# Reception guide robot with screen

## Who needs it and why
An operator of reception services places these robots in lobbies, clinics and offices. It runs them and pays for repairs. Each robot greets visitors, answers by voice and touch, leads them to a room and returns to its dock.

## What it must do
- Carry a 27 inch portrait touch screen with a VESA 100 mount, which the operator stocks. Lit area 336 x 598 mm.
- Keep the touch area between 400 and 1,200 mm above the floor, readable for a standing adult.
- Travel at 1 m/s and run 7 hours on a charge.
- Cross door strips of 10 mm and ramps of 1:12, and hold on the ramp without power. Staff must be able to free it and push it away.
- Sense people and walls across the front half circle.
- Stop before a stair, and on touching a foot.
- Stop within 0.5 m of an emergency stop at full speed.

## Limits
- At most 600 mm across, 1,350 mm tall and 65 kg.
- A 30 N press anywhere on the screen must not lift it off any wheel on a level floor.
- It should stand a 100 N push from any side, 1 m up.
- Indoor use; storage and transport down to -20 °C.

## Existing dock
- Two sprung contacts, one above the other, 184 and 204 mm above the floor. They reach 5 mm past the dock's face.
- Infrared beacon.
- The dock can press back with 250 N.

## Service
- Our technicians work on site with hand tools.
- Fuses and battery plug behind one panel.
- Battery changed in 30 minutes.

## Volume and cost
- 300 a year.
- All parts, made and bought, below €4,500 a robot, with little money tied up in tooling.

## Design

**What can tip it**

The screen sets the height, the doorway sets the width, and between them lies the hard part: a tall body on a small base. I plan for 55 kg, or 540 N. A 30 N press at the head of the screen, about 1.05 m up, gives 30 N m backward. A 1:12 ramp pulls with 540 x 0.083 = 45 N.

I lean the screen back 18 degrees. An adult with eyes at 1.6 m, standing 0.6 m away, sees an upright screen's centre 54 degrees off square; the lean makes that 36. It also brings the head of the screen back over the middle of the base. The battery, 5 kg, goes low at the back to balance display and glass.

**Two driven wheels and four casters**

The base is round, with two driven wheels on its centre line, so it turns on the spot within its own width. A single caster at each end would be cheaper, but gives a narrow support against a sideways push. I use four: the front pair at x = ±80, as far out as they swivel inside the skirt, and the rear pair at ±100, near the plate's edge, because they take the press on the screen.

Six wheels don't all touch a real floor unless some are sprung. Rigid drive wheels would lose grip whenever the casters stood on a strip. So each drive wheel slides vertically, 12 mm up and down, on two 12 mm rods. Two springs a side press with 98 N; with the unit's own 35 N, each wheel bears 133 N. Together they carry 266 N, and the ramp needs a grip of only 45 / 266 = 0.17.

Stiffer springs would grip better but unload the casters. With the centre of mass 5 mm behind the axle, by estimate, and the rear casters swung inward, the front ones lift at 540 x 0.148 - 266 x 0.153 = 39 N m. The press takes 30. That also settles the bottom plate: 8 mm steel, 8.8 kg. The same plate in aluminium would be 5.8 kg lighter and lose 57 x 0.153 = 8.7 N m, which leaves no margin. Laser-cut and tapped, the steel plate is also the datum for everything in the base.

**Drive and brakes**

A geared motor beside each wheel would take the room where the suspension must go, and add a gearbox to maintain. I buy 165 mm hub motors with 8 N m rated and 15 peak. The ramp needs 45 x 0.0825 / 2 = 1.9 N m each. The worst case is the front casters at a 10 mm strip: 30 mm wheels in radius need 1.12 times their load of about 147 N, so 164 N, or 6.8 N m a wheel. That takes a tyre grip of 0.62, which I must test.

The wheel hangs 47 mm outside its guides. At full rise it bears 195 N, which bends the hollow 16 mm shaft at the carrier's edge with 195 x 33 = 6.4 N m, about 19 MPa. The price is friction: with bush centres 30 mm apart and a coefficient of 0.1, the bushes hold back 2 x 0.1 x 47 / 30, nearly a third of the wheel's load. They would jam only above 0.32, so I use PTFE-lined bushes. Carriers and blocks are milled aluminium, with the bores that must agree cut in one set-up.

A spring-applied brake of 4 N m in each hub holds 2 x 4 / 0.0825 = 97 N without power, twice the ramp's pull. A release button feeds the brakes directly, so staff can push a dead robot while the pack still has charge.

**Seeing out without being seen**

A scanner on top of the body would miss children and most bags; one outside the base would be kicked. I hang it under the top deck, where it looks through a slit of about 15 mm between base and body. The posts and spacers in the slit stand more than 20 mm behind its axis, so the front half circle is free.

Two line sensors look down through the same slit at 24 degrees. The near edge of their fans meets the floor about 500 mm ahead of the skirt. Four more look straight down for creeping and reversing. A switch strip runs right round the plate's edge, as a foot may also meet the flanks and the rear, and the skirt's ribs press it.

**Skin, frame and pane**

Shells that carried the screen would need thick walls and ribs, hence moulds. At 300 a year and with little money for tooling, I separate the jobs. A welded frame of 20 x 2 mm steel tube carries the load; 3 mm ABS shells, vacuum-formed and routed, cover it and hold only the pane and small units. A 100 N push 1 m up gives 71 N m at the frame's foot; even if two tubes took it alone, that is 71,000 / 1,482 = 48 MPa. Shelves and metal brackets are 2 mm steel, laser-cut and bent, which also needs no tools of its own. Only the small sensor window is moulded.

One 3 mm toughened pane covers screen and lamps. It lies on foam tape, and a bonded ABS rim laps its edge, so it stays captive if the tape lets go. Over 936 mm and 40 degrees of cooling the rim shrinks 3 mm more than the glass, so its rebate leaves 2.5 all round.

**Power, cables and service**

The pack holds 24 V x 30 Ah; with 80 % used at 80 W it runs 7.2 hours. The power board lies under an opening in the deck, just inside a rear hatch with four screws. Motor leads loop with slack for the suspension. Wires to the body climb the frame and end in plugs, so the body lifts off.

Assembly runs upward: suspension and casters on the plate, then battery, computer, driver, posts and power board; the deck with scanner, controller and liners; the frame with display and speakers; the shells; last the base covers. For a battery change the technician unplugs the pack through the hatch, takes off the rear cover, the contact carrier and its strut, and slides pack and cover out backward: 16 screws in all.

**Check against the brief**

- Size: met, 1,224 tall and about 543 across the rear screw heads. The larger base takes the full 600, so its covers may only err inward.
- Mass: 55 kg by estimate, and 64 of the allowed 65 with the ballast; to be weighed.
- Touch area: met, 485 to 1,054 mm up. The display bolts to VESA 100. Whether it reads well at 36 degrees off square is to be tried.
- 30 N press on a level floor: 30 against 39 N m by calculation, but friction in the guides can hold more load on the drive wheels and lower the 39: with 266 / 0.69 = 386 N on them, 80 - 386 x 0.153 = 21 is left, so missed. The larger base below gives 112 - 386 x 0.183 = 41 with today's springs, but to climb a strip with a grip of 0.62 it needs about 307 N on the drive wheels, which leaves 112 - 307 / 0.69 x 0.183 = 31. That is hardly more than the press takes, so the guides need less friction too; to be tested. Facing up a ramp, the ramp adds 15 N m and the front casters lift, though it doesn't topple.
- 100 N push 1 m up: missed. With the rear casters swung inward it stands at most 540 x 0.148 = 80 N m backward, with the front ones inward 540 x 0.145 = 78 forward, and sideways I estimate 63 to 75. The skirt leaves no room for a wider stance, and even one 30 mm larger in radius, at the limit of 600, would give only 540 x 0.178 = 96 backward. So the base must grow by those 30 mm, screw heads sunk, and carry ballast to 64 kg: 628 x 0.178 = 112. But it first leans back until the drive wheels have drooped 12 mm; with the centre of mass about 0.3 m up, by estimate, that costs 12 / 183 x 0.3 = 0.02 m and leaves 628 x 0.158 = 99. Forward only 628 x 0.154 = 97 is left, so the front casters must move out by more than 30, into arches like the rear ones. Wheels and casters move out too, which raises my sideways estimate to between 628 x 0.147 = 92 and 628 x 0.169 = 106, so 100 is not yet sure either way. All three figures, and stiffer springs for the strips, have to be worked out; if they fall short, width and mass are used up, and I must take that to the operator before release. Part of the ballast must be a larger battery, as run time has nothing to spare.
- 1 m/s: met, at 116 rpm; the motors' 160 W at 8 N m make 191. Only before and on a ramp down is it held to 0.7, for the emergency stop.
- Ramp: met for torque and holding. Freeing it by hand: met while the pack has charge, but missed with a flat pack, when it needs a charger. The release must get a small reserve battery; its size, its charging and how it is kept apart from the pack have to be worked out.
- 10 mm strips: travel of 12 suffices; climbing from rest is to be tested.
- Emergency stop: on the level, 97 N on 55 kg stops it in 0.28 m, about 0.34 with the brakes' delay; to be tested. Down a 1:12 ramp only 97 - 45 = 52 N is left, which from 1 m/s would take 0.53 m even without the delay. So the navigation computer holds it to 0.7 m/s before and on a ramp down: 55 x 0.49 / (2 x 52) = 0.26, or 0.30 with the delay; to be tested too. With the ballast the level takes 0.39 m, and the ramp 64 x 0.49 / (2 x 45) = 0.35, or 0.39 with the delay. Reach from the front is missed, as the button is on the back only. A second must go on a flank beside the screen, since the pane fills the front; its seat in the curved shell and its wiring in series with the first have to be worked out.
- Stairs: the sensors look farther than it needs to stop; to be tested. The larger base's shoulder must slope off below their fans, which at 24 degrees sink 30 x 0.445 = 13 mm over the added width.
- Foot contact: to be tested. A strip on the front alone would miss a foot at the flanks and rear, so it runs right round the plate, and ten ribs press it, at most 48 degrees or about 200 mm apart. Each stands 0.8 mm off the strip, so a push of 2 leaves 2 - 0.8 = 1.2 to squeeze it. The switching force is to be tested all round, between the ribs too, and also that docking doesn't trip the strip. From 1 m/s it still runs on for about 0.34 m after a touch, so the line sensors must stop it for a foot ahead; for one that steps in nearer, a safe speed has to be worked out. Such a strip takes its lead at one end, but the model has the lead at the front and the ends at the back, so the strip must be turned half round.
- Front view: met.
- Run time: missed if all units draw their ratings. Display 30, computers 26, router 3, scanner and depth camera 4, light band 4, fan 1 and open brakes 14 make 82 W, so 576 / 82 = 7.0 hours before motors, sound and losses. The larger battery must be sized to the measured draw.
- Dock: met for reach, not yet for strength; the contacts lie 3 mm inside the skirt's widest line, within the dock's reach of 5. Of its 250 N, each upper screw of the contact carrier takes 100, which makes 100 x 14 / 10.7 = 131 MPa in the shelf's ear. DC01 may yield from 140, which leaves too little margin, so the ears must widen from 16 to 24 mm, which makes 88.
- Cold: the pane keeps 0.5 mm at each end even if it is 1 mm too long; battery, display and bonds are to be tested.
- Fuses and plug: met. Battery in 30 minutes: to be timed. Hand tools: enough for the screwed units, but the pane's rim is bonded, so a broken pane means a new front. A motor change is a long job, as it means taking the suspension apart or the deck off.
- Cost: not costed; the parts have to be priced against the €4,500, and the tooling by itself, before release. Formed shells, bent sheet and bought drive units serve it.

The model that follows doesn't have these changes yet: the larger base with its ballast and battery, front casters farther out, freer guides and stiffer springs, the second stop button, the release's reserve battery, the switch strip turned to its lead and the wider ears for the dock. I hold its release for them.

design.py (build123d, millimetres) builds the pieces and their assembly, and ends with product, the parts list, where each made piece names the folder of its shop programs. Its other words: bodies: what moves as one, the first standing still; joins: how the copies of a body hold; joints: a tree, each at 0 in the pose drawn; stops: copies that meet at the end of a range; rolls: how it runs on the floor; springs: their two ends; order: each copy with the way it comes from, and how far; show: about six seconds of the product at work; along: threaded on before the wire is fixed; yearly: how many are made in a year; spec: the ratings, loads, sizes and flows of such a product; drives: what moves each axis; harnesses: wires and cables with their ends, holds and runs, cut to length. Part 1 of 4:

FILE: design.py
"""Reception guide robot: a formed white capsule with a leaning 27 inch screen, on a round chassis with two sprung hub motors."""

import functools
import math

from build123d import *


SIDES = (1, -1)  # the robot's left, then its right
UP = (Align.CENTER, Align.CENTER, Align.MIN)
DOWN = (Align.CENTER, Align.CENTER, Align.MAX)
FLIP, FORWARD, REARWARD = Rot(180, 0, 0), Rot(90, 0, 0), Rot(-90, 0, 0)
ABOVE, BELOW, AHEAD, BEHIND, LEFT, RIGHT = (0, 0, 1), (0, 0, -1), (0, -1, 0), (0, 1, 0), (1, 0, 0), (-1, 0, 0)
CLEAR = {3: 3.4, 4: 4.5, 5: 5.5, 6: 6.6, 8: 9}  # clearance holes, ISO 273 medium
SHEET = 2  # all brackets and shelves
BEND_R = 2
LEAD_IN = 0.5
PRESS = 0.05  # interference of bushes and deck nuts in their reamed seats
CLINCH, CLINCH_SHANK = {3: (4.2, 6.3, 1.5), 4: (5.4, 7.9, 2)}, 0.9  # self-clinching nuts: hole, diameter and height
RIVET_HOLE, RIVET_NUT_L, RIVET_THREAD = 6, 8.5, 5  # M4 rivet nuts with a small countersunk head, as set
WASHER = (4.3, 9, 0.8)  # ISO 7089 M4
M6_DEPTH = 16  # of all blind M6 holes
TIE_SLOT, TIE_PITCH = (6, 3), 8  # a cable tie passes through two slots side by side


def sin(degrees):
    return math.sin(math.radians(degrees))


def cos(degrees):
    return math.cos(math.radians(degrees))


def tan(degrees):
    return math.tan(math.radians(degrees))


def pair(x, y=0):
    return [(x, y), (-x, y)]


def four(x, y, about=(0, 0)):
    return [(about[0] + i * x, about[1] + j * y) for j in (-1, 1) for i in SIDES]


# ---- Body
WALL = 3
LEAN = 18
FACE = Plane((0, -193, 485), (1, 0, 0), (0, -cos(LEAN), sin(LEAN)))  # front of the panel, from the foot of the lit screen
BODY_FOOT = 252
BODY_EDGE_R = 5
BODY_ROWS = [  # height, half width, y of the front, of the widest line and of the back, fullness of the front
    (238, 270.5, -263, 0, 270.5, 2.1),
    (280, 269.5, -254, -4, 270, 2.5),
    (320, 267.5, -246, -9, 268, 3.2),
    (365, 264, -242, -16, 265, 4),
    (415, 259.5, -238, -25, 259, 4.4),
    (475, 253, -235, -35, 250, 4.4),
    (545, 246, -231, -45, 238, 4.4),
    (625, 240.5, -225, -51, 222, 4.4),
    (715, 236.5, -215, -49, 204, 4.4),
    (805, 234, -199, -37, 186, 4.4),
    (895, 230.5, -178, -19, 169, 4.4),
    (975, 225, -155, 1, 156, 4.2),
    (1045, 216.5, -129, 20, 144, 4),
    (1100, 202.5, -102, 35, 134, 3.7),
    (1140, 179, -75, 46, 123, 3.7),
    (1170, 149.5, -46, 54, 113, 3.7),
    (1195, 113, -15, 61, 104, 3.7),
    (1212, 74, 15, 65, 93, 3.7),
    (1221, 38, 41, 67, 81, 3.7),
    (1224, 12, 60, 68, 72, 3.7),
]
FLANK_ROUND = 0.3  # share of a plain ellipse in the front, which gives the flanks their draft
SEAM_LINE = [(3, 180), (-9, 320), (-35, 475), (-51, 625), (-37, 805), (1, 975), (46, 1140), (86, 1290)]  # y, z of the shells' seam
SEAM_GAP = 0.8
SEAM_TAB, SEAM_TAB_LEAD, SEAM_TAB_BED, BOND = (30, 20), 1, 0.25, 0.2
SEAM_TAB_HEIGHTS = {-1: (330, 560, 780), 1: (290, 445, 620)}  # on the front and on the rear shell by turns, so that each backs the other's edge
SCREEN_W, SCREEN_H = 336, 598
SCREEN_V = SCREEN_H / 2
GLASS_T, PANEL_T, TAPE_T, TAPE_W, TAPE_INSET = 3, 0.2, 1, 20, 0.5
LEDGE = GLASS_T + TAPE_T  # the shell's flat face lies this far behind the face plane
OVAL_FOOT = -171
OVAL = [(236, 22), (170, 65), (390, 86), (3180, 94), (810, 102), (128, 138)]  # radius and end heading of each arc, from the foot up
PANE_FOOT, PANE_OVAL = -176.5, [(205, 45), *OVAL[1:-1], (128, 132)]  # the pane runs on under the rim, 6 at head and foot
PANE_ROOM = 2.5  # all round: at -20 C the rim is 3 shorter on the pane, which may itself be 1 too long
RIM_OVAL = [*PANE_OVAL[:-1], (128, 122)]  # leaves the shoulder earlier, which gives the crescent at the head
RIM_W, RIM_LIP, RIM_T, RIM_R = 5, 1, 6, 3
RIM_PROUD, REBATE_DEPTH = RIM_T - LEDGE, LEDGE + 0.3
CAMERA, CAMERA_V, APERTURE_D, LENS_D = (36, 12, 6), 764, 8, 5
INSERT_D, INSERT_CHAMFER, INSERT_FLANGE = APERTURE_D - 0.1, 0.3, (12, 2)
LAMP_CENTRE, LAMP_R, LAMP_SWEEP = (0, 54), 195, 100
LAMP_SLOT, LAMP_BOARD_W, LAMP_COUNT, LAMP_DOT = 8, 18, 33, 3
FOIL, FOIL_BOX, FOIL_BOX_AT = (356, 618, 0.4), (44, 14, 6), (-48, 626)  # touch foil, and the controller on its tail
GASKET_W, GASKET_T = 4, 3.5  # a dust seal only: it presses on the pane with 23 N, and the tape bears 75 for good
BOSS_D, BOSS_CHAMFER, BOSS_VS = 22, 2, (-55, 655)
BOSS_INSERT, BOSS_BORE_DEPTH = (5, 8), 13

# ---- Back of the body
BACK_LEAN = 10
BACK = Plane((0, 224.5, 287), (-1, 0, 0), (0, cos(BACK_LEAN), sin(BACK_LEAN)))  # back of the rear uprights
SHELL_SCREW_VS, SHELL_PILLAR, PILLAR_AF, PILLAR_STUD_D, PILLAR_THREAD = (125, 615), 12, 8, 4, 8
HATCH_SCREW_VS, HATCH_PILLAR = (60, 330), 40  # not even about its middle, so that the hatch fits one way only
DIMPLE, DIMPLE_DRAFT, DIMPLE_FLOOR_R, DIMPLE_EDGE_R = (17, 13), 20, 2, 6
HATCH_W, HATCH_H, HATCH_R, HATCH_V, HATCH_GAP = 190, 330, 25, 200, 0.8  # it opens on the fuses and the battery plug
VENT_W, VENT_PITCH = 5, 11
FAN_V, FAN_SIZE, FAN_T, FAN_PITCH = 570, 60, 25, 50  # standard 60 mm fan
SPEAKER_U, SPEAKER_V, SPEAKER_BOX, SPEAKER_PITCH = 50, 440, (76, 76, 44), 88
SPEAKER_DUCT, FAN_DUCT, DUCT_WALL = 64, 89, 6  # bores of stock foam tube
GRILLE = (36, 54, 60, 54, 36)  # slot lengths over each speaker
FAN_VENTS, HATCH_VENTS, HATCH_VENT_V = (60, 76, 82, 82, 76, 60), (100,) * 6, 260  # air leaves by the first, and enters by the second
WELL_V, WELL_FLOOR, WELL_SIZE = 720, 39, (136, 48)
STOP_HOLE, BUTTON_HOLE, BUTTON_U = 22.3, 19.2, 46  # IEC 60947-5-1 hole of 22.3
STOP_L, BUTTON_L = 34, 28
MIC_XS, MIC_HOLE, MIC_LEAN = (-52.5, -17.5, 17.5, 52.5), 3, 35
MICS = Plane((0, 76, 1204), (1, 0, 0), (0, sin(MIC_LEAN), cos(MIC_LEAN)))  # the face under the crown on which the microphones' boots seal

# ---- Base covers and slit
BASE_R, BASE_WIDEST = 270, 226.5
SKIRT = [(520, 258), (250, 240), (22, 190)]  # radius and end heading of each arc, from the widest line down
SKIRT_SLOPE = 10  # of the shoulder and of the turned-in lower edge
SHOULDER_EDGE_R, SHOULDER_R = 5, 236
COLLAR_R, COLLAR_TOP = 259, BODY_FOOT - 1
SKIRT_OPEN_R, SKIRT_SCREW_R, SKIRT_TAB_R, SKIRT_SCREW_ANGLES = 207, 198, 11, (-60, 0, 60)  # a cover is held by these tabs for trimming and painting
STAY_R = BASE_R - WALL - 1.5  # lower liner and board shelf back the covers' upper edge against a knock
RIB_T, RIB_D, RIB_ZS, RIB_GRIP, RIB_JAW, RIB_PLAY, RIB_LEAD = 10, 20, (62, 214), 12, 14, 0.5, 3  # the covers' ribs grip the bottom plate's edge
FRONT_RIBS, REAR_RIBS, SEAM_RIB_Y = (124, 158, 202, 236), (-70, -22, 22, 70), -2  # degrees from the back; two more lap the covers' seam
RIB_SCREW_X, RIB_SCREW_Z = 256, 204
RIB_ROOT_GAP, RIB_ROOT_R = 0.8, 2.5  # the flat root of a rib's mouth stands off the bumper strip, and presses it before its corners stop on the plate
EAR_W, COVER_EAR_ANGLES, COVER_EAR_DIP, COVER_EAR_BED = 16, (-35, 35), 2.5, 0.25
WINDOW_Z, WINDOW_V, WINDOW_SIZE, WINDOW_FLOOR = 204, -1.5, (76, 30), (64, 18)
WINDOW_FLANGE, WINDOW_WALL = (96, 40), 2
EYE_TILT = 20
EYES = Plane((0, -260, 202), (1, 0, 0), (0, -cos(EYE_TILT), sin(EYE_TILT)))  # floor of the window's recess
EYE_XS, EYE_D = (-23, 2, 23), 11
DEPTH_CAMERA, DEPTH_CAMERA_SEAT, DEPTH_CAMERA_SCREW = (66, 16, 18), 12, 41
PORT_Z, PORT_Y, PORT_D, SONAR_D, SONAR_BODY_D, SONAR_L = 158, -265.5, 16, 13, 18, 24
REAR_PORTS = (164, 196)  # two more ultrasonic sensors watch the way to the dock; degrees from the front one
LINER_Z, LINER_T, UPPER_LINER_T, LINER_R, LINER_FRONT, LINER_BACK, LINER_SPACE = 222, 3, 5, 234, -260, 18, 38
UPPER_LINER_Z = LINER_Z + LINER_T + LINER_SPACE
LINER_SCREWS, SPACER, SPACER_L, LINER_DROP = [*pair(100, -145), *pair(205, -20)], (4.3, 8), 20, 9
SLIT_WALL_Y, SLIT_WALL_TABS, SLIT_WALL_TAB = 10, (-180, -60, 60, 180), 20
BAND_R, BAND_T, BAND_H, BAND_SWEEP = 241, 3, 20, 190
STRIP_T, STRIP_SWEEP = 2, 184

# ---- Chassis
PLATE_R, PLATE_Z, PLATE_T = 235, 78, 8  # the casters' M5 screws go in 7 deep, and end under its top
PLATE_TOP = PLATE_Z + PLATE_T
WHEEL_D, WHEEL_W, TRACK, HUB_D = 165, 45, 330, 134
AXLE_Z = WHEEL_D / 2
SHAFT_D, SHAFT_FLAT, SHAFT_END = 16, 7, 98
HUB_BEARING, HUB_BEARING_X = (17, 35, 10), 14  # 6003
HUB_BRAKE_D = 70
TRAVEL = 12
GUIDE_X, GUIDE_Y, GUIDE_D, GUIDE_PLAY, GUIDE_STEM_D, GUIDE_SEAT = 118, 36, 12, 0.05, 16, 4
BLOCK_W, BLOCK_L, BLOCK_T, BLOCK_R = 28, 96, 12, 2
CRADLE_Z, CRADLE_L, CRADLE_GAP, CRADLE_R, CRADLE_ROOT_R = 34, 132, 104, 8, 5
CRADLE_SCREWS = four(7, 59)
BUFFER_T, BUFFER_D, BUFFER_BORE = 3, 18, 11.6
CARRIER_Z, CARRIER_H = CRADLE_Z + BLOCK_T + BUFFER_T + TRAVEL, 45
CLAMP_L, CLAMP_T, CLAMP_GAP, NOTCH_L, NOTCH_R = 40, 12, 1, 48, 3
CLAMP_SCREWS = four(7, 14)
BUSH_D, BUSH_L = 14, 15
SPRING_D, SPRING_WIRE, SPRING_COILS, SPRING_FREE, SPRING_FITTED = 24, 2.4, 13, 99, 80  # 49 N each: a wheel bears 133 N, 195 at full rise; the casters stay down on a 10 strip and under the brakes
SPRING_Z = CARRIER_Z + CARRIER_H
UPPER_BLOCK_Z = SPRING_Z + SPRING_FITTED
GUIDE_Z = CRADLE_Z + BLOCK_T - GUIDE_SEAT
GUIDE_L = UPPER_BLOCK_Z + GUIDE_SEAT - GUIDE_Z
GUIDE_RUN = SPRING_Z + TRAVEL + BUFFER_T - GUIDE_Z
BRIDGE_Z, BRIDGE_W, BRIDGE_H, BRIDGE_SCREW_Y = UPPER_BLOCK_Z + BLOCK_T, 54, 14, 14
UPPER_BLOCK_TAPS = [(0, y) for y in (BRIDGE_SCREW_Y, -BRIDGE_SCREW_Y)]
CASTERS = [*pair(80, -155), *pair(100, 168)]  # the rear pair, which takes a push on the screen, stands at the plate's edge and swivels in arches of the skirt
CASTER_D, CASTER_W, CASTER_TRAIL, CASTER_PLATE, CASTER_ROOM = 60, 48, 15, (75, 55, 3), 52
CASTER_SCREWS = four(30, 20)
DROP_SENSOR, DROP_SENSORS, DROP_SCREW = (22, 12, 13), four(38, 191), 15  # they look straight down, and guard creeping and reversing at 0.2 m/s
DROP_CABLE_HOLE, GROMMET_HOLE = (0, 58), 16
# Two cliff sensors hang close behind the slit, over the lidar's plane. Their fans meet the floor in a line 610 long, 500 ahead of the skirt,
# where a long echo or none is a drop and a short one a foot or other low thing; from 1 m/s the robot stops in 380
CLIFF_SENSOR, CLIFF_LENS_D, CLIFF_SCREW, CLIFF_AT, CLIFF_HANG, CLIFF_DIP, CLIFF_SPLAY = (24, 16, 13), 6, 16, (74, -195), 14, 24, 6
CLIFF_BRACKET_W, CLIFF_FOOT, CLIFF_FOOT_SCREWS, CLIFF_SLIDE = 44, 30, pair(12, 21), 3
CLIFF_SLOT, CLIFF_SLOT_BACK = (50, 32), 10
BUMPER_T, BUMPER_W, BUMPER_SWEEP = 3.5, 6.5, 358  # a switch strip right round the plate's edge, which the covers' ribs press when a foot pushes the skirt in by 2; its ends meet at the back
POST_AF, POST_STUD, POST_RELIEF, BASE_POST_L, SHELF_POST_L = 13, 15, (4.5, 2), 132, 57
SHELF_POSTS, FRONT_POSTS = [*pair(148, 108), *pair(148, 166)], pair(148, -135)
SHELF_Z = PLATE_TOP + BASE_POST_L
DECK_POST_L = BASE_POST_L + SHEET + SHELF_POST_L
DECK_Z, DECK_T, DECK_R, DECK_NUT_HOLE = PLATE_TOP + DECK_POST_L, 4, BAND_R - BOND, 10.5
DECK_TOP = DECK_Z + DECK_T
DECK_OPENING, DECK_OPENING_Y, TRIM, TRIM_WALL = (204, 136), 130, (174, 7), 1.2
BATTERY, BATTERY_R, BATTERY_Y, MAT_T = (220, 116, 100), 6, 140, 1  # at the back, where it balances the screen
PAD, PAD_R, PAD_X, PAD_SQUEEZE = (30, 80, 6), 3, 88, 1.5
COVER_H, COVER_L, COVER_FOOT, COVER_LIP, COVER_PLAY = MAT_T + BATTERY[2] + PAD[2] - PAD_SQUEEZE + SHEET, 92, 26, (120, 24), 0.5
COVER_SCREWS = four(129, 34)
ROUTER, ROUTER_AT, ROUTER_SCREWS = (62, 84, 24), (-64, -38), [(0, -48), (0, 48)]
NAV, NAV_Y, NAV_SCREWS = (140, 110, 44), -130, four(76, 28)
DRIVER, DRIVER_Y, DRIVER_SCREWS = (150, 90, 32), -140, four(81, 30)
RACK_X, RACK_H, RACK_L, RACK_FOOT, RACK_SCREWS = 97, 63, 96, 24, four(112, 20)  # the driver shelf stands over the navigation computer
RACK_TOP = PLATE_TOP + RACK_H
BOARD_T, BOARD_LIFT, STANDOFF_D = 1.6, 8, 4.2
BOARD_Z, CONTROLLER_Z = SHELF_Z + BOARD_LIFT, DECK_Z + BOARD_LIFT
POWER_BOARD, POWER_BOARD_AT = (164, 116), (0, DECK_OPENING_Y)
FUSE_PEG, FUSE_PEG_D = (-36.5, -27.5), 2.4  # locates the main fuse's holder
POWER_BOARD_HOLES = [*four(77, 53), (0, -53), (0, 53)]
CONTROLLER, CONTROLLER_AT = (96, 100), (28, -25)
CONTROLLER_HOLES = four(43, 45)
LIDAR_Y, LIDAR_D, LIDAR_H, LIDAR_FOOT, LIDAR_SCREWS = -170, 70, 39, (77, 77, 16), four(30, 30)
DOCK_Y, DOCK_Z, DOCK_FACE, DOCK_R, DOCK_GAP = 259, 178, (100, 76, 8), 8, 1  # the contacts lie 3 inside the cover's widest line; the dock's sprung ones reach in
DOCK_BACK, DOCK_SCREW_X, DOCK_SCREW_ZS = DOCK_Y - DOCK_FACE[2], 43, (205, 150)  # on the shelf's ears, which end over the battery cover, and on the strut
DOCK_SCREWS = [p for z in DOCK_SCREW_ZS for p in pair(DOCK_SCREW_X, z)]
DOCK_STAY_W = 50
STRUT_X, STRUT_FOOT, STRUT_HEEL, STRUT_SCREWS = 30, (204, 232), 10, pair(20, 224)
CONTACT, CONTACT_ZS, CONTACT_SCREW_X, CONTACT_SLEEVE, SLEEVE_HOLE = (70, 10, 8), (204, 184), 22, (3.1, 4), 4.2
SOCKET_AT, SOCKET_D, SOCKET_L = (-12, 162), 16, 16
RECEIVER_AT, RECEIVER_D, RECEIVER_L = (18, 162), 8, 16

# ---- Upper frame and what it carries
TUBE, TUBE_WALL, TUBE_R, WELD_VENT = 20, 2, 2.5, 3
FRAME_X = 120
FRAME_BOLTS = four(FRAME_X, FRAME_X)  # four M8 on a 240 square
RAIL, RAIL_Y, DOWEL, DOWEL_SEAT, RAIL_DOWEL_HOLE = (30, 452, 8), 2.5, (6, 12), 5.97, 6.5
SPACER_HOLE = 9.5
RAIL_TOP = DECK_TOP + RAIL[2]
DISPLAY, DISPLAY_HUMP, VESA = (365, 630, 16), (180, 300, 12), 100  # VESA MIS-D 100
DISPLAY_FRONT = LEDGE + 2  # only its foam gasket meets the glass, so the shell has room to lie 2 off in any direction
DISPLAY_BACK = DISPLAY_FRONT + DISPLAY[2] + DISPLAY_HUMP[2]
UPRIGHT_FRONT = DISPLAY_BACK + SHEET
BOSS_L = UPRIGHT_FRONT - LEDGE - WALL
UPRIGHT_BACK = UPRIGHT_FRONT + TUBE
FRONT_AXIS, REAR_AXIS = FACE.offset(-UPRIGHT_FRONT - TUBE / 2), BACK.offset(-TUBE / 2)
FRONT_FOOT_V, FRONT_TOP_V = (RAIL_TOP - FRONT_AXIS.origin.Z) / cos(LEAN), 700
REAR_FOOT_V, REAR_TOP_V = (RAIL_TOP - REAR_AXIS.origin.Z) / cos(BACK_LEAN), 675
HEAD_TIE_V = 660
HEAD_TIE_L = -FACE.offset(-UPRIGHT_BACK).to_local_coords(BACK.from_local_coords((0, HEAD_TIE_V, -TUBE))).Z / cos(LEAN + BACK_LEAN)
CROSS_L, CROSS_SCREW_X, FRONT_CROSS_VS = 2 * FRAME_X - TUBE, 50, (-10, 685)
CHANNEL_W, CHANNEL_H = 40, 16
BRACKET_VS = (SCREEN_V - VESA / 2, SCREEN_V + VESA / 2)
TRAY_H, TRAY_V, TRAY_SCREW_VS, TRAY_BACK = 330, 255, (110, 400), UPRIGHT_BACK + SHEET
COMPUTER, COMPUTER_V, COMPUTER_SCREWS = (150, 100, 28), 300, four(81, 35)
AMPLIFIER, AMPLIFIER_AT, AMPLIFIER_SCREWS = (60, 44, 20), (45, 160), pair(36)
SPEAKER_PANEL_H, SPEAKER_PANEL_VS, FAN_SEAT = 104, (SPEAKER_V - 42, SPEAKER_V + 42), 106
MIC_BOARD, MIC_SCREW_X, MIC_BOOT, MIC_SQUEEZE = (124, 14, 2), 35, (8, 3), 0.5
ANTENNA, ANTENNA_U, ANTENNA_V = (46, 14, 0.5), 70, 700
EAR_T = 4  # mounting ears of the bought boxes

# ---- Cable ties and sockets
DRIVER_TONGUE = (70, -33)  # half width and end
BOARD_SHELF, SHELF_ARM_X = (110, 62, 200), 225  # half width of the tongue, front and back
LACING_H, LACING_TAB_W = 24, 36
MOTOR_TIES = pair(55, -41)
FRONT_TIES = {"patch": -66, "battery": -46, "driver": -29, "lidar": -14, "floor": 0, "navigation": 20, "sonar": 35, "serial": 49, "bus": 63, "right brake": 77, "left brake": 91}  # x on the board shelf's flanges
REAR_TIES = {"dock": -66, "socket": -82, "sensors": 74}
REAR_TAB_X, SIDE_TIES = 74, [(94, 100), (94, 165)]
BRIDGE_TIES = {"driver": -20, "sonar": 35, "bus": 52, "right brake": 68, "left brake": 84}
LACING_Z = SHELF_Z - 12
TRAY_TIES = {
    "network": (-60, 100), "amplifier": (62, 98), "computer": (100, 175), "middle": (100, 295), "display": (100, 410),
    "video": (-25, 410), "touch": (-48, 410), "left aerial": (70, 410), "right aerial": (-70, 410),
}
TIE_MOUNT = (19, 19, 4.5)
TIE_MOUNTS = [
    *(("Bottom plate-1", Pos(0, y, PLATE_Z) * FLIP) for y in (-140, -20, 140)),
    ("Bottom plate-1", Pos(-25, -212, PLATE_TOP)),
    *(("Top deck-1", Pos(x, y, DECK_Z) * FLIP) for x, y in ((FRONT_TIES["lidar"], -20), (150, 45))),
    *(("Top deck-1", Pos(92, y, DECK_TOP)) for y in (30, -90)),
    *(("Lower slit liner-1", Pos(FRONT_TIES["sonar"], y, LINER_Z) * FLIP) for y in (-80, -190)),
    *(("Bottom plate-1", Pos(x, y, PLATE_TOP)) for x, y in ((-27, 25), (-8, 5), (10, 25), (27, 5))),
    *(("Top deck-1", Pos(x, y, DECK_TOP)) for x, y in ((72, 44), (0, -135))),
    ("Driver shelf-1", Pos(0, -45, RACK_TOP)),
]
MOUTHS = {  # width, height and depth of each plug's socket
    "RJ45": (12, 7, 13), "USB-A": (12.5, 5.2, 12), "micro USB": (7, 2, 6), "HDMI": (14, 4.6, 9), "barrel": (6, 6, 9.5), "jack": (3.6, 3.6, 14), "SMA": (6.4, 6.4, 4),
    "XT60": (14.5, 7.2, 8), "MR60": (18, 7, 8), "pluggable 3.81 2": (8.6, 7.5, 6), "JST SH 4": (5.2, 3, 2.5),
    **{f"JST XH {pins}": (2.5 * pins + 2.5, 5.9, 5) for pins in (2, 3, 4)},
    **{f"JST PH {pins}": (2 * pins + 2, 4.7, 4.5) for pins in (2, 3, 4, 7)},
}


def on_side(size, way, height, **sockets):
    """Sockets in one side of a box: each is given by its plug and its place along that side."""
    row, middle = Vector(abs(way[1]), abs(way[0])), Vector(way[0] * size[0] / 2, way[1] * size[1] / 2, height)
    return {name: (plug, Plane(middle + row * along, row, way)) for name, (plug, along) in sockets.items()}


def in_back(plug, depth, x=0, y=0):
    return {"only": (plug, Plane((x, y, -depth), LEFT, BELOW))}


SOCKETS = {
    "Router": on_side(ROUTER, BEHIND, 15, screen=("RJ45", -20), navigation=("RJ45", -2), supply=("barrel", 20)),
    "Navigation computer": {
        **on_side(NAV, BEHIND, 20, router=("RJ45", -27), lidar=("USB-A", -8), supply=("barrel", 10), serial=("JST XH 3", 27)),
        **on_side(NAV, AHEAD, 20, camera=("USB-A", 40)),
    },
    "Motor driver": {
        **on_side(DRIVER, BEHIND, 8, left_phases=("MR60", 55), left_encoder=("JST PH 7", 32), right_phases=("MR60", -55), right_encoder=("JST PH 7", -32)),
        **on_side(DRIVER, BEHIND, 21, supply=("XT60", -12), bus=("JST PH 4", 12)),
    },
    "Drop sensor": on_side(DROP_SENSOR, AHEAD, -8, only=("JST PH 3", 0)),
    "Depth camera": in_back("micro USB", DEPTH_CAMERA[2] + 2, 15),
    "Ultrasonic sensor": in_back("JST PH 4", SONAR_L),
    "Cliff sensor": on_side(CLIFF_SENSOR, BEHIND, 8, only=("JST PH 3", 0)),
    "Display": on_side(DISPLAY_HUMP, BEHIND, DISPLAY_HUMP[2] / 2 - DISPLAY_BACK, video=("HDMI", -74), supply=("barrel", 70)),
    "Touch screen": in_back("JST SH 4", GLASS_T + FOIL_BOX[2], *FOIL_BOX_AT),
    "Microphone array": in_back("JST SH 4", 5),
    "Screen computer": {
        **on_side(COMPUTER, AHEAD, 8, right_aerial=("SMA", -66), touch=("USB-A", -48), video=("HDMI", -25), camera=("USB-A", 15), microphones=("USB-A", 38), left_aerial=("SMA", 66)),
        **on_side(COMPUTER, BEHIND, 10, network=("RJ45", -60), sound=("jack", -35), supply=("barrel", 55)),
    },
    "Amplifier": {
        **on_side(AMPLIFIER, RIGHT, 10, sound=("jack", 13)),
        **on_side(AMPLIFIER, BEHIND, 8, speakers=("JST XH 4", -8), supply=("pluggable 3.81 2", 16)),
    },
    "Speaker": on_side(SPEAKER_BOX, BEHIND, 12, only=("JST XH 2", -24)),
    "Face camera": in_back("JST SH 4", LEDGE + WALL + INSERT_FLANGE[1] + CAMERA[2], 10, -2),
    "Emergency stop button": in_back("JST XH 4", STOP_L),  # the three buttons have tags, with a short lead to such a socket
    "Power switch": in_back("JST XH 2", BUTTON_L),
    "Release button": in_back("JST PH 2", BUTTON_L),
}

# ---------------------------------------------------------------- Shapes that several pieces share


def arc_chain(start, heading, steps, grow=0):
    """Tangent arcs from start: each step is a radius and the heading at its end."""
    edges = []
    for radius, to in steps:
        with BuildLine():
            edges.append(JernArc(start, (cos(heading), sin(heading)), radius + grow, to - heading).edge())
        start, heading = edges[-1] @ 1, to
    return edges


def oval(grow, arcs=OVAL, foot=OVAL_FOOT):
    """The outline of the black face, larger all round by grow."""
    with BuildSketch() as outline:
        with BuildLine():
            flank = arc_chain((0, foot - grow), 0, arcs, grow)
            shoulder = flank[-1] @ 1
            add(flank)
            mirror(about=Plane.YZ)
            TangentArc(shoulder, (-shoulder.X, shoulder.Y), tangent=flank[-1] % 1)
        make_face()
    return outline.sketch


def pane_outline(grow):
    """With a notch that passes the camera's insert."""
    with BuildSketch() as outline:
        add(oval(grow, PANE_OVAL, PANE_FOOT))
        with Locations((0, CAMERA_V)):
            Circle(APERTURE_D / 2 + PANE_ROOM - grow, mode=Mode.SUBTRACT)
    return outline.sketch


def section(z, half, front, widest, back, fullness):
    """Points round one level section of the body: elliptic behind the widest line, fuller before it."""
    points = []
    for angle in range(45, 405, 9):
        power, depth = (2, back - widest) if cos(angle) > 0 else (fullness, widest - front)
        reach = FLANK_ROUND + (1 - FLANK_ROUND) * (abs(sin(angle)) ** power + abs(cos(angle)) ** power) ** (-1 / power)
        points.append(Vector(half * reach * sin(angle), widest + depth * reach * cos(angle), z))
    return points


def body_rings(inset):
    """All sections, moved square to the skin by inset; the first and the last stay level."""
    rings = [section(*row) for row in BODY_ROWS]
    moved = [[p - Vector(p.X, p.Y).normalized() * inset for p in rings[0]]]
    for below, ring, above in zip(rings, rings[1:], rings[2:]):
        rise = [(a - p).normalized() + (p - b).normalized() for b, p, a in zip(below, ring, above)]
        moved.append([p - rise[k].cross(ring[(k + 1) % len(ring)] - ring[k - 1]).normalized() * inset for k, p in enumerate(ring)])
    return [*moved, [p - Vector(0, 0, inset) for p in rings[-1]]]


@functools.cache
def capsule(inset):
    return Solid.make_loft([Wire([Edge.make_spline(ring, periodic=True, parameters=list(range(len(ring) + 1)))]) for ring in body_rings(inset)])


def back_recesses(inset):
    """The screw dimples and the button well, larger by inset."""
    grow, height = inset * tan(45 - DIMPLE_DRAFT / 2), 30
    flare = height * tan(DIMPLE_DRAFT)
    places = [*((p, SHELL_PILLAR + WALL, DIMPLE) for p in SHELL_SCREWS), *((p, HATCH_PILLAR + WALL, DIMPLE) for p in HATCH_SCREWS), ((0, WELL_V), WELL_FLOOR, WELL_SIZE)]
    with BuildPart() as recesses:
        for middle, floor, size in places:
            with BuildPart() as recess:
                for rise, more in ((0, grow), (height, grow + flare)):
                    with BuildSketch(BACK.offset(floor - inset + rise)), Locations(middle):
                        SlotOverall(size[0] + 2 * more, size[1] + 2 * more)
                loft(ruled=True)
                fillet(recess.faces().sort_by(Axis(BACK.origin, BACK.z_dir))[0].edges(), DIMPLE_FLOOR_R + inset)
    return recesses.part


@functools.cache
def body(inset):
    """The body as one solid: its outside at inset 0, the room within at inset WALL."""
    solid = capsule(inset).split(FACE.offset(-LEDGE - inset), Keep.BOTTOM)
    solid = solid.fillet(BODY_EDGE_R - inset, solid.faces().filter_by(FACE)[0].edges())
    solid = solid.cut(back_recesses(inset)).solid()
    skin = solid.faces().sort_by(SortBy.AREA)[-1]
    return solid.fillet(DIMPLE_EDGE_R - inset, [edge for mouth in skin.inner_wires() if mouth.bounding_box().center().Y > 100 for edge in mouth.edges()])


@functools.cache
def body_wall():
    """The skin of the whole body, open below; shells and hatch are cut from it."""
    feet = [body(inset).faces().filter_by(Plane.XY).sort_by(Axis.Z)[0] for inset in (0, WALL)]
    faces = [face for inset in (0, WALL) for face in body(inset).faces() if face not in feet]
    return Solid(Shell([*faces, Face(feet[0].outer_wire(), [feet[1].outer_wire()])]))


def seam_side(way, gap=SEAM_GAP / 2, foot=BODY_FOOT):
    """All that lies behind (way 1) or before (way -1) the seam, above foot."""
    with BuildPart() as room:
        with BuildSketch(Plane.YZ.offset(-400)):
            with BuildLine():
                seam = Spline([(y + way * gap, z) for y, z in SEAM_LINE])
                Polyline(seam @ 1, (way * 400, SEAM_LINE[-1][1]), (way * 400, SEAM_LINE[0][1]), seam @ 0)
            make_face()
        extrude(amount=800)
        split(bisect_by=Plane.XY.offset(foot))
    return room.part


def slot_rows(lengths, u, v):
    """Length and middle of each slot of a grille."""
    return [(length, (u, v + (k - (len(lengths) - 1) / 2) * VENT_PITCH)) for k, length in enumerate(lengths)]


def grille(rows):
    with BuildSketch() as slots:
        for length, middle in rows:
            with Locations(middle):
                SlotOverall(length, VENT_W)
    return slots.sketch


def hatch_outline(grow):
    with BuildSketch() as outline, Locations((0, HATCH_V)):
        RectangleRounded(HATCH_W + 2 * grow, HATCH_H + 2 * grow, HATCH_R + grow)
    return outline.sketch


def screw_holes(places):
    """For M4, with room for a shell to grow."""
    with BuildSketch() as holes, Locations(places):
        Circle(CLEAR[5] / 2)
    return holes.sketch


def button_holes():
    with BuildSketch() as holes:
        with Locations((0, WELL_V)):
            Circle(STOP_HOLE / 2)
        with Locations(pair(BUTTON_U, WELL_V)):
            Circle(BUTTON_HOLE / 2)
    return holes.sketch


def display_opening():
    """With a bay for the touch foil's controller."""
    with BuildSketch() as opening:
        with Locations((0, SCREEN_V)):
            Rectangle(DISPLAY[0] + 6, DISPLAY[1] + 6)
        with Locations(FOIL_BOX_AT):
            Rectangle(FOIL_BOX[0] + 12, FOIL_BOX[1] + 12)
        fillet(opening.vertices(), 5)
    return opening.sketch


def lamp_arc(width):
    with BuildSketch() as band:
        with BuildLine(mode=Mode.PRIVATE):
            middle = CenterArc(LAMP_CENTRE, LAMP_R, 270 - LAMP_SWEEP / 2, LAMP_SWEEP)
        SlotArc(middle.edge(), width)
    return band.sketch


def skirt_arcs(inset):
    return arc_chain((BASE_R - inset, BASE_WIDEST), 270, SKIRT, -inset)


def skirt_edge_z(radius, inset):
    """Height of the skirt's turned-in lower edge at that radius."""
    start = skirt_arcs(inset)[-1] @ 1
    return start.Y - (start.X - radius) * tan(SKIRT_SLOPE)


@functools.cache
def bowl(inset, collar=False):
    """The base as one solid; the cones that close it above and below are trimmed off the covers."""
    run_out, cone = SKIRT_SCREW_R - SKIRT_TAB_R - 4, 30
    with BuildPart() as solid:
        with BuildSketch(Plane.XZ):
            with BuildLine():
                flank = skirt_arcs(inset)
                edge = arc_chain(flank[0] @ 0, 90, [(SHOULDER_EDGE_R, 180 - SKIRT_SLOPE)], -inset)
                add(flank + edge)
                low = Line(flank[-1] @ 1, (run_out, skirt_edge_z(run_out, inset))) @ 1
                inner_r = COLLAR_R + WALL if collar else SHOULDER_R - 4
                high = PolarLine(edge[0] @ 1, BASE_R - SHOULDER_EDGE_R - inner_r, 180 - SKIRT_SLOPE) @ 1
                if collar:
                    cove = arc_chain(high, 180 - SKIRT_SLOPE, [(WALL, 90)], inset)
                    add(cove)
                    high = Line(cove[0] @ 1, ((cove[0] @ 1).X, COLLAR_TOP + 6 - inset)) @ 1
                Polyline(high, (0, high.Y + high.X * tan(cone)), (0, low.Y - low.X * tan(cone)), low)
            make_face()
        revolve()
    return solid.part


def skirt_opening():
    """The opening under the base, with a bay for each caster and a tab for each screw of the fixtures."""
    with BuildSketch() as opening:
        Circle(SKIRT_OPEN_R)
        with Locations(CASTERS):
            Circle(CASTER_ROOM)
        with PolarLocations(SKIRT_SCREW_R + 10, 2 * len(SKIRT_SCREW_ANGLES), 90):
            SlotCenterToCenter(20, 2 * SKIRT_TAB_R, mode=Mode.SUBTRACT)
        fillet([v for v in opening.vertices() if Vector(v).length > SKIRT_OPEN_R - 0.1 and abs(v.Y) > 1], 7)
    return opening.sketch


def skirt_holes():
    with BuildSketch() as holes, PolarLocations(SKIRT_SCREW_R, 2 * len(SKIRT_SCREW_ANGLES), 90):
        Circle(CLEAR[5] / 2)
    return holes.sketch


def strip(points):
    """The section of a bent strip whose middle line has its corners at the points."""
    points = [Vector(point) for point in points]
    ways = [(b - a).normalized() for a, b in zip(points, points[1:])]
    across = [way.rotate(Axis.Z, 90) * SHEET / 2 for way in ways]
    with BuildSketch() as profile:
        with BuildLine():
            for side in SIDES:
                here = points[0] + across[0] * side
                for k, corner in enumerate(points[1:-1]):
                    setback = (BEND_R + SHEET / 2) * tan(ways[k].get_angle(ways[k + 1]) / 2)
                    leg = Line(here, corner - ways[k] * setback + across[k] * side)
                    here = TangentArc(leg @ 1, corner + ways[k + 1] * setback + across[k + 1] * side, tangent=ways[k]) @ 1
                Line(here, points[-1] + across[-1] * side)
            for k in (0, -1):
                Line(points[k] + across[k], points[k] - across[k])
        make_face()
    return profile.sketch


def lead_in(builder, d, z=None):
    """Chamfers the mouths of the bores of that diameter, at one height or at all."""
    rims = builder.edges().filter_by(GeomType.CIRCLE).filter_by(lambda edge: edge.is_closed and abs(edge.radius - d / 2) < 0.001)
    chamfer([rim for rim in rims if z is None or abs(rim.arc_center.Z - z) < 0.001], LEAD_IN)


def tube_section():
    with BuildSketch() as square:
        RectangleRounded(TUBE, TUBE, TUBE_R)
        RectangleRounded(TUBE - 2 * TUBE_WALL, TUBE - 2 * TUBE_WALL, TUBE_R - TUBE_WALL, mode=Mode.SUBTRACT)
    return square.sketch


def shifted(points, by):
    return [(x + by[0], y + by[1]) for x, y in points]


def turned(points, angle):
    return [(x * cos(angle) - y * sin(angle), x * sin(angle) + y * cos(angle)) for x, y in points]


CLIFF_SEAT = Pos(0, 0, -CLIFF_HANG) * Rot(90 + CLIFF_DIP, 0, 0)  # on its bracket; z is the beam
CLIFF_BRACKETS = [Pos(x, y, DECK_TOP) * Rot(0, 0, side * CLIFF_SPLAY) for side, (x, y) in zip(SIDES, pair(*CLIFF_AT))]
CLIFF_BRACKET_SCREWS = [p for side, about in zip(SIDES, pair(*CLIFF_AT)) for p in shifted(turned(CLIFF_FOOT_SCREWS, side * CLIFF_SPLAY), about)]
CONTACT_SCREWS = [p for z in CONTACT_ZS for p in pair(CONTACT_SCREW_X, z)]
BOARD_SCREWS, CONTROLLER_SCREWS = shifted(POWER_BOARD_HOLES, POWER_BOARD_AT), shifted(CONTROLLER_HOLES, CONTROLLER_AT)
SPEAKER_SLOTS = [row for side in SIDES for row in slot_rows(GRILLE, side * SPEAKER_U, SPEAKER_V)]
FAN_SLOTS, HATCH_SLOTS = slot_rows(FAN_VENTS, 0, FAN_V), slot_rows(HATCH_VENTS, 0, HATCH_VENT_V)
SHELL_SCREWS = [p for v in SHELL_SCREW_VS for p in pair(FRAME_X, v)]
HATCH_SCREWS = [p for v in HATCH_SCREW_VS for p in pair(CROSS_SCREW_X, v)]
BOSSES = [p for v in BOSS_VS for p in pair(FRAME_X, v)]
TRAY_SCREWS = [p for v in TRAY_SCREW_VS for p in pair(FRAME_X, v)]
TRAY_UNIT_SCREWS = shifted(COMPUTER_SCREWS, (0, COMPUTER_V)) + shifted(AMPLIFIER_SCREWS, AMPLIFIER_AT)
PANEL_SCREWS = [p for v in SPEAKER_PANEL_VS for p in pair(FRAME_X, v)]
SPEAKER_SCREWS = four(SPEAKER_U, SPEAKER_PITCH / 2, (0, SPEAKER_V))
FAN_SCREWS = four(FAN_PITCH / 2, FAN_PITCH / 2, (0, FAN_V))

# ---------------------------------------------------------------- Body


def make_front_shell():
    with BuildPart() as shell:
        add(body_wall() & seam_side(-1))
        with BuildSketch(FACE):
            add(display_opening())
            add(lamp_arc(LAMP_SLOT))
            with Locations((0, CAMERA_V)):
                Circle(APERTURE_D / 2)
        extrude(amount=-LEDGE - WALL - 0.5, mode=Mode.SUBTRACT)
    return shell.part


def make_rear_shell():
    with BuildPart() as shell:
        add(body_wall() & seam_side(1))
        with BuildSketch(BACK):
            add(hatch_outline(HATCH_GAP))
            add(grille(SPEAKER_SLOTS + FAN_SLOTS))
            add(screw_holes(SHELL_SCREWS))
            add(button_holes())
        extrude(amount=70, mode=Mode.SUBTRACT)
        with Locations(MICS), Locations([(x, 0) for x in MIC_XS]):
            Cylinder(MIC_HOLE / 2, 30, align=UP, mode=Mode.SUBTRACT)
    return shell.part


def make_service_hatch():
    with BuildPart() as hatch:
        add(body_wall())
        with BuildSketch(BACK):
            add(hatch_outline(0))
            add(grille(HATCH_SLOTS), mode=Mode.SUBTRACT)
            add(screw_holes(HATCH_SCREWS), mode=Mode.SUBTRACT)
        extrude(amount=70, mode=Mode.INTERSECT)
    return hatch.part


def make_oval_rim():  # too narrow to form with the shell, so routed and bonded to it
    with BuildPart() as rim:
        extrude(oval(RIM_W, RIM_OVAL, PANE_FOOT), RIM_T, dir=BELOW)
        fillet(rim.edges().group_by(Axis.Z)[-1], RIM_R)
        extrude(oval(-RIM_LIP), RIM_T, dir=BELOW, mode=Mode.SUBTRACT)
        with BuildSketch(Plane.XY.offset(-RIM_T)):  # the rebate, whose lip holds the pane captive
            add(oval(PANE_ROOM, PANE_OVAL, PANE_FOOT))
        extrude(amount=REBATE_DEPTH, mode=Mode.SUBTRACT)
        with Locations((0, CAMERA_V)):
            Hole(APERTURE_D / 2)
    return rim.part


def make_cover_glass():  # one unbroken pane over screen and lamps
    with BuildPart() as glass:
        extrude(pane_outline(0), GLASS_T, dir=BELOW)
    return glass.part


def make_black_panel():  # a film behind the glass that hides tape and shell
    with BuildPart() as panel:
        with BuildSketch():
            add(pane_outline(0))
            with Locations((0, SCREEN_V)):
                RectangleRounded(SCREEN_W + 4, SCREEN_H + 4, 1.5, mode=Mode.SUBTRACT)
            with Locations(LAMP_CENTRE), PolarLocations(LAMP_R, LAMP_COUNT, 270 - LAMP_SWEEP / 2 * (1 - 1 / LAMP_COUNT), LAMP_SWEEP):
                Circle(LAMP_DOT / 2, mode=Mode.SUBTRACT)
        extrude(amount=PANEL_T)
    return panel.part


def make_panel_tape():
    with BuildPart() as tape:
        with BuildSketch():
            add(pane_outline(-TAPE_INSET))
            add(oval(-TAPE_INSET - TAPE_W), mode=Mode.SUBTRACT)
            add(display_opening(), mode=Mode.SUBTRACT)
        extrude(amount=-TAPE_T)
    return tape.part


def make_shell_boss():
    with BuildPart() as boss:
        Cylinder(BOSS_D / 2, BOSS_L, align=DOWN)
        chamfer(boss.edges().sort_by(Axis.Z)[-1], BOSS_CHAMFER)
        Hole(BOSS_INSERT[0] / 2, BOSS_BORE_DEPTH)
    return boss.part


def make_seam_tab():  # keeps the edges of the two shells in line; its chamfer leads it under the other shell
    with BuildPart() as tab:
        with BuildSketch():
            RectangleRounded(*SEAM_TAB, 4)
        extrude(amount=-WALL)
        chamfer(tab.edges().group_by(Axis.Z)[-1], SEAM_TAB_LEAD)
    return tab.part


def seam_tab_place(way, side, z):
    """Inside the flank of the rear (way 1) or the front shell (way -1), with a quarter of the tab standing past the seam."""
    seam = Edge.make_spline([Vector(0, y, height) for y, height in SEAM_LINE])
    y = seam.intersect(Plane.XY.offset(z))[0].Y + way * SEAM_TAB[1] / 4
    point, normal = max(capsule(WALL).find_intersection_points(Axis((0, y, z), (side, 0, 0))), key=lambda hit: side * hit[0].X)
    return Plane(point - normal * SEAM_TAB_BED, normal.cross(Vector(0, 1, 0)), normal).location


def make_aperture_insert():
    with BuildPart() as insert:
        Cylinder(INSERT_D / 2, RIM_T + WALL, align=DOWN)
        with Locations((0, 0, -RIM_T - WALL)):
            Cylinder(INSERT_FLANGE[0] / 2, INSERT_FLANGE[1], align=DOWN)
        chamfer(insert.edges().sort_by(Axis.Z)[-1], INSERT_CHAMFER)
        Hole(LENS_D / 2)
    return insert.part


# ---------------------------------------------------------------- Base covers and slit


def make_front_base_cover():
    with BuildPart() as cover:
        add(bowl(0))
        add(bowl(WALL), mode=Mode.SUBTRACT)
        split(bisect_by=Plane.XZ.offset(SEAM_GAP / 2))
        extrude(Plane.XY.offset(CASTER_D) * skirt_opening(), -200, mode=Mode.SUBTRACT)
        extrude(skirt_holes(), 100, both=True, mode=Mode.SUBTRACT)
        with Locations((0, 0, WINDOW_Z)):
            Cylinder(SHOULDER_R, 200, align=UP, mode=Mode.SUBTRACT)
        extrude(EYES * window_outline(0), 25, both=True, mode=Mode.SUBTRACT)
        with BuildSketch(Plane.XZ), Locations((0, PORT_Z)):
            Circle(PORT_D / 2)
        extrude(amount=BASE_R + 1, mode=Mode.SUBTRACT)
    return cover.part


def dock_outline(grow):
    with BuildSketch() as outline, Locations((0, DOCK_Z)):
        RectangleRounded(DOCK_FACE[0] + 2 * grow, DOCK_FACE[1] + 2 * grow, DOCK_R + grow)
    return outline.sketch


def make_rear_base_cover():  # its collar closes the slit behind the lidar's fan
    with BuildPart() as cover:
        add(bowl(0, True))
        add(bowl(WALL, True), mode=Mode.SUBTRACT)
        split(bisect_by=Plane.XZ.offset(-SEAM_GAP / 2), keep=Keep.BOTTOM)
        split(bisect_by=Plane.XY.offset(COLLAR_TOP), keep=Keep.BOTTOM)
        extrude(Plane.XY.offset(CASTER_D) * skirt_opening(), -200, mode=Mode.SUBTRACT)
        extrude(skirt_holes(), 100, both=True, mode=Mode.SUBTRACT)
        extrude(Plane.XZ * dock_outline(DOCK_GAP), -BASE_R - 1, mode=Mode.SUBTRACT)
        with Locations([port(angle) for angle in REAR_PORTS]):
            Hole(PORT_D / 2, 10)
        with Locations(cover_seats(0)):
            Hole(CLEAR[5] / 2, 10)
    return cover.part


def port(angle):
    """The mouth of an ultrasonic sensor's hole; z points out."""
    return Rot(0, 0, angle) * Pos(0, PORT_Y, PORT_Z) * FORWARD


def cover_seats(inset):
    """Where the two screws pass the rear cover, square to its skin; z points out."""
    flank = SKIRT[0][0]
    return [Rot(0, 0, angle) * Pos(0, BASE_R - flank, BASE_WIDEST) * Rot(-90 - COVER_EAR_DIP, 0, 0) * Pos(0, 0, flank - inset) for angle in COVER_EAR_ANGLES]


def make_cover_rib():  # bonded upright into a cover; its jaws slide over the bottom plate's edge, and bear a foot or a lifting hand
    (foot, top), skin, tip = RIB_ZS, WALL + BOND, PLATE_R - RIB_GRIP
    back, low, root = BASE_R - WALL - RIB_D, PLATE_Z - RIB_PLAY, PLATE_R + BOND / 2 + BUMPER_T + RIB_ROOT_GAP
    with BuildPart() as rib:
        with BuildSketch() as profile:
            with BuildLine():
                flank = skirt_arcs(skin)[:2]
                add(flank)
                Polyline(flank[1] @ 1, (0, foot), (0, BASE_WIDEST), flank[0] @ 0)
            make_face()
            mouth = [(tip, low - RIB_LEAD), (tip + RIB_LEAD, low), (root, low), (root, PLATE_TOP), (tip + RIB_LEAD, PLATE_TOP), (tip, PLATE_TOP + RIB_LEAD)]
            Polygon(*reversed([(BASE_R, foot), (tip, foot), *mouth, (tip, PLATE_TOP + RIB_JAW), (back, PORT_Z + 2 * RIB_JAW), (back, top), (BASE_R, top)]), align=None, mode=Mode.INTERSECT)
            fillet(profile.edges().filter_by(Axis.Y).sort_by_distance((root, low))[0].vertices(), RIB_ROOT_R)
            with Locations((RIB_SCREW_X, RIB_SCREW_Z)):
                Circle(BOSS_INSERT[0] / 2, mode=Mode.SUBTRACT)  # takes an insert at the seam, and the bonding jig's pin elsewhere
        extrude(amount=RIB_T / 2, both=True)
    return rib.part


def window_outline(grow, height=0):
    """The window's edge, seen along the eyes."""
    with BuildSketch(Plane.XY.offset(height)) as outline, Locations((0, WINDOW_V)):
        SlotOverall(WINDOW_SIZE[0] + 2 * grow, WINDOW_SIZE[1] + 2 * grow)
    return outline.sketch


def window_recess():
    """The funnel before the eyes, and their three holes."""
    with BuildPart() as recess:
        with BuildSketch():
            SlotOverall(*WINDOW_FLOOR)
        with BuildSketch(Plane(EYES.to_local_coords(Vector(0, -BASE_R - 0.5, WINDOW_Z))).rotated((EYE_TILT, 0, 0))):
            SlotOverall(WINDOW_SIZE[0] - 3, WINDOW_SIZE[1] - 1.5)
        loft(ruled=True)
        with Locations([(x, 0) for x in EYE_XS]):
            Cylinder(EYE_D / 2, WINDOW_WALL, align=DOWN)
    return recess.part


def bowl_at_eyes(inset):
    return EYES.location.inverse() * bowl(inset)


def make_three_eye_window():  # about the floor of its recess
    behind = WALL + BOND
    with BuildPart() as window:
        extrude(window_outline(-0.1, -5), 25, taper=1)
        add(bowl_at_eyes(0), mode=Mode.INTERSECT)
        with BuildPart():
            with BuildSketch(), Locations((0, WINDOW_V)):
                SlotOverall(*WINDOW_FLANGE)
            extrude(amount=25, both=True)
            add(bowl_at_eyes(behind), mode=Mode.INTERSECT)
        add(bowl_at_eyes(behind + WINDOW_WALL), mode=Mode.SUBTRACT)
        with BuildPart():  # the cup round the recess and the camera's bosses
            with BuildSketch(Plane.XY.offset(-WINDOW_WALL)):
                SlotOverall(*(size + 2 * WINDOW_WALL for size in WINDOW_FLOOR))
            extrude(amount=20, taper=-15)
            with Locations([(x, y, -DEPTH_CAMERA_SEAT) for x, y in pair(DEPTH_CAMERA_SCREW)]):
                Cone(3, 3.3, 20, align=UP)
                Cone(1.2, 1.05, DEPTH_CAMERA_SEAT, align=UP, mode=Mode.SUBTRACT)
            add(bowl_at_eyes(behind + WINDOW_WALL / 2), mode=Mode.INTERSECT)
        add(window_recess(), mode=Mode.SUBTRACT)
    return window.part

def liner_outline(radius):
    with BuildSketch() as outline:
        Circle(radius)
        split(bisect_by=Plane.XZ.offset(-LINER_BACK))
        with Locations(LINER_SCREWS):
            Circle(CLEAR[5] / 2, mode=Mode.SUBTRACT)
        with Locations(FRONT_POSTS):
            Circle(8, mode=Mode.SUBTRACT)
        with Locations([(x, SLIT_WALL_Y) for x in SLIT_WALL_TABS]):
            Rectangle(SLIT_WALL_TAB + 0.4, LINER_T + 0.6, mode=Mode.SUBTRACT)
    return outline.sketch


def make_lower_slit_liner():  # reaches under the cover's shoulder, and leads a knock on it into the front posts
    with BuildPart() as liner:
        extrude(liner_outline(STAY_R), LINER_T)
        split(bisect_by=Plane.XZ.offset(-LINER_FRONT), keep=Keep.BOTTOM)
    return liner.part


def cliff_slots(length):
    """Where the cliff sensors hang through a plate."""
    with BuildSketch() as slots, Locations([bracket * Pos(0, CLIFF_SLOT_BACK, -DECK_TOP) for bracket in CLIFF_BRACKETS]):
        RectangleRounded(CLIFF_SLOT[0], length, 4, align=(Align.CENTER, Align.MAX))
    return slots.sketch


def make_upper_slit_liner():  # its edge carries the LED strip
    with BuildPart() as liner:
        with BuildSketch():
            add(liner_outline(LINER_R))
            add(cliff_slots(2 * CLIFF_SLOT[1]), mode=Mode.SUBTRACT)  # open to the edge, for the fans
            with Locations((0, LIDAR_Y)):
                RectangleRounded(LIDAR_FOOT[0] + 4, LIDAR_FOOT[1] + 4, 12, mode=Mode.SUBTRACT)
        extrude(amount=UPPER_LINER_T)
    return liner.part


def make_slit_wall():
    with BuildPart() as wall:
        with BuildSketch():
            Rectangle(2 * LINER_R - 20, LINER_SPACE - 0.2)
            with Locations([(x, 0) for x in SLIT_WALL_TABS]):
                Rectangle(SLIT_WALL_TAB, LINER_SPACE + 2 * LINER_T)
        extrude(amount=LINER_T / 2, both=True)
    return wall.part


def front_arc(radius, thickness, height, sweep):
    """Part of a hoop, even about the front."""
    with BuildPart() as arc:
        with BuildSketch(Plane.XZ.rotated((0, 0, 270 - sweep / 2))), Locations((radius, 0)):
            Rectangle(thickness, height, align=Align.MIN)
        revolve(revolution_arc=sweep)
    return arc.part


def make_light_band():  # the strip shines outward into this opal bow, whose glow falls through the slit on the base's shoulder
    return front_arc(BAND_R, BAND_T, BAND_H, BAND_SWEEP)


def make_contact_carrier():
    with BuildPart() as carrier:
        extrude(dock_outline(0), DOCK_FACE[2])
        for d, places in ((SLEEVE_HOLE, CONTACT_SCREWS), (CLEAR[4], DOCK_SCREWS), (SOCKET_D + 0.4, [SOCKET_AT]), (RECEIVER_D + 0.3, [RECEIVER_AT])):
            with Locations(places):
                Hole(d / 2)
    return carrier.part


def make_charging_contact():
    with BuildPart() as contact:
        with BuildSketch():
            SlotOverall(*CONTACT[:2])
            with Locations(pair(CONTACT_SCREW_X)):
                Circle(3 / 2, mode=Mode.SUBTRACT)
        extrude(amount=CONTACT[2])
    return contact.part


# ---------------------------------------------------------------- Chassis


def make_bottom_plate():
    with BuildPart() as plate:
        with BuildSketch():
            Circle(PLATE_R)
        extrude(amount=PLATE_T)
        with BuildSketch() as wells:  # for wheel, carrier and motor lead
            with Locations(pair(TRACK / 2)):
                Rectangle(WHEEL_W + 11, WHEEL_D + 13)
            with Locations(pair(GUIDE_X + 2)):
                Rectangle(BLOCK_W + 12, BLOCK_L + 4)
            with Locations(pair(SHAFT_END - 25)):
                Rectangle(70, 44)
            fillet(wells.vertices(), 4)
        extrude(amount=PLATE_T, mode=Mode.SUBTRACT)
        for d, places in (
            (CLEAR[6], [p for at in pair(GUIDE_X) for p in shifted(CRADLE_SCREWS, at)] + SHELF_POSTS + FRONT_POSTS),
            (GROMMET_HOLE, [DROP_CABLE_HOLE]),
            (5, [p for at in CASTERS for p in shifted(CASTER_SCREWS, at)]),
            (4, shifted(RACK_SCREWS, (0, DRIVER_Y)) + shifted(COVER_SCREWS, (0, BATTERY_Y)) + shifted(NAV_SCREWS, (0, NAV_Y)) + STRUT_SCREWS),
            (3, [p for at in DROP_SENSORS for p in shifted(pair(DROP_SCREW), at)]),
        ):
            with Locations(places):
                Hole(d / 2)
    return plate.part


def make_lower_block():  # a cradle that hangs under the plate
    height = PLATE_Z - CRADLE_Z
    with BuildPart() as block:
        with BuildSketch(Plane.YZ) as profile:
            Rectangle(CRADLE_L, height, align=(Align.CENTER, Align.MIN))
            with Locations((0, BLOCK_T)):
                Rectangle(CRADLE_GAP, height, align=(Align.CENTER, Align.MIN), mode=Mode.SUBTRACT)
            fillet(profile.vertices().group_by(Axis.Y)[1], CRADLE_ROOT_R)
            fillet(profile.vertices().group_by(Axis.Y)[0], CRADLE_R)
        extrude(amount=BLOCK_W / 2, both=True)
        with Locations([(0, side * GUIDE_Y, BLOCK_T) for side in SIDES]):
            CounterBoreHole(CLEAR[6] / 2, GUIDE_D / 2, GUIDE_SEAT)
        lead_in(block, GUIDE_D, BLOCK_T)
        with Locations([(x, y, height) for x, y in CRADLE_SCREWS]):
            Hole(6 / 2, M6_DEPTH)
    return block.part


def make_upper_block():  # drawn with its underside up
    with BuildPart() as block:
        with BuildSketch():
            RectangleRounded(BLOCK_W, BLOCK_L, BLOCK_R)
        extrude(amount=-BLOCK_T)
        with Locations([(0, side * GUIDE_Y) for side in SIDES]):
            CounterBoreHole(CLEAR[6] / 2, GUIDE_STEM_D / 2, GUIDE_SEAT)
        lead_in(block, GUIDE_STEM_D, 0)
        with Locations(UPPER_BLOCK_TAPS):
            Hole(6 / 2)
    return block.part


def make_wheel_carrier():  # about the motor's axis
    floor, foot = SHAFT_FLAT - CLAMP_GAP, CARRIER_Z - AXLE_Z
    with BuildPart() as carrier:
        with BuildSketch(Plane.YZ):
            with Locations((0, foot)):
                Rectangle(BLOCK_L, CARRIER_H, align=(Align.CENTER, Align.MIN))
            with Locations((0, floor)):
                RectangleRounded(NOTCH_L, CARRIER_H, NOTCH_R, align=(Align.CENTER, Align.MIN), mode=Mode.SUBTRACT)
            SlotCenterPoint((0, SHAFT_D), (0, 0), SHAFT_D, mode=Mode.SUBTRACT)
        extrude(amount=BLOCK_W / 2, both=True)
        with Locations([(0, side * GUIDE_Y) for side in SIDES]):
            Hole(BUSH_D / 2)
        lead_in(carrier, BUSH_D)
        with Locations([(x, y, floor) for x, y in CLAMP_SCREWS]):
            Hole(6 / 2, M6_DEPTH)
    return carrier.part


def make_shaft_clamp():  # bears on the shaft's flat and stands clear of the carrier, so that its screws squeeze; they are tightened to 6 N m
    with BuildPart() as clamp:
        with BuildSketch():
            RectangleRounded(BLOCK_W, CLAMP_L, BLOCK_R)
            with Locations(CLAMP_SCREWS):
                Circle(CLEAR[6] / 2, mode=Mode.SUBTRACT)
        extrude(amount=CLAMP_T)
    return clamp.part


def make_guide_rod():  # the carrier runs on the thin end; the stem centres the spring, and its shoulder ends the travel
    with BuildPart() as rod:
        Cylinder((GUIDE_D - GUIDE_PLAY) / 2, GUIDE_RUN, align=UP)
        with Locations((0, 0, GUIDE_RUN)):
            Cylinder((GUIDE_STEM_D - GUIDE_PLAY) / 2, GUIDE_L - GUIDE_RUN, align=UP)
        ends = rod.edges().filter_by(GeomType.CIRCLE).sort_by(Axis.Z)
        chamfer([ends[0], ends[-1]], LEAD_IN)
        with Locations((0, 0, 0), (0, 0, GUIDE_L)):
            Hole(6 / 2, M6_DEPTH)
    return rod.part


def make_suspension_spring():
    with BuildPart() as spring:
        Cylinder(SPRING_D / 2, SPRING_FITTED, align=UP)
        Hole(SPRING_D / 2 - SPRING_WIRE)
    return spring.part


def make_rubber_buffer():
    with BuildPart() as buffer:
        Cylinder(BUFFER_D / 2, BUFFER_T, align=UP)
        Hole(BUFFER_BORE / 2)
    return buffer.part
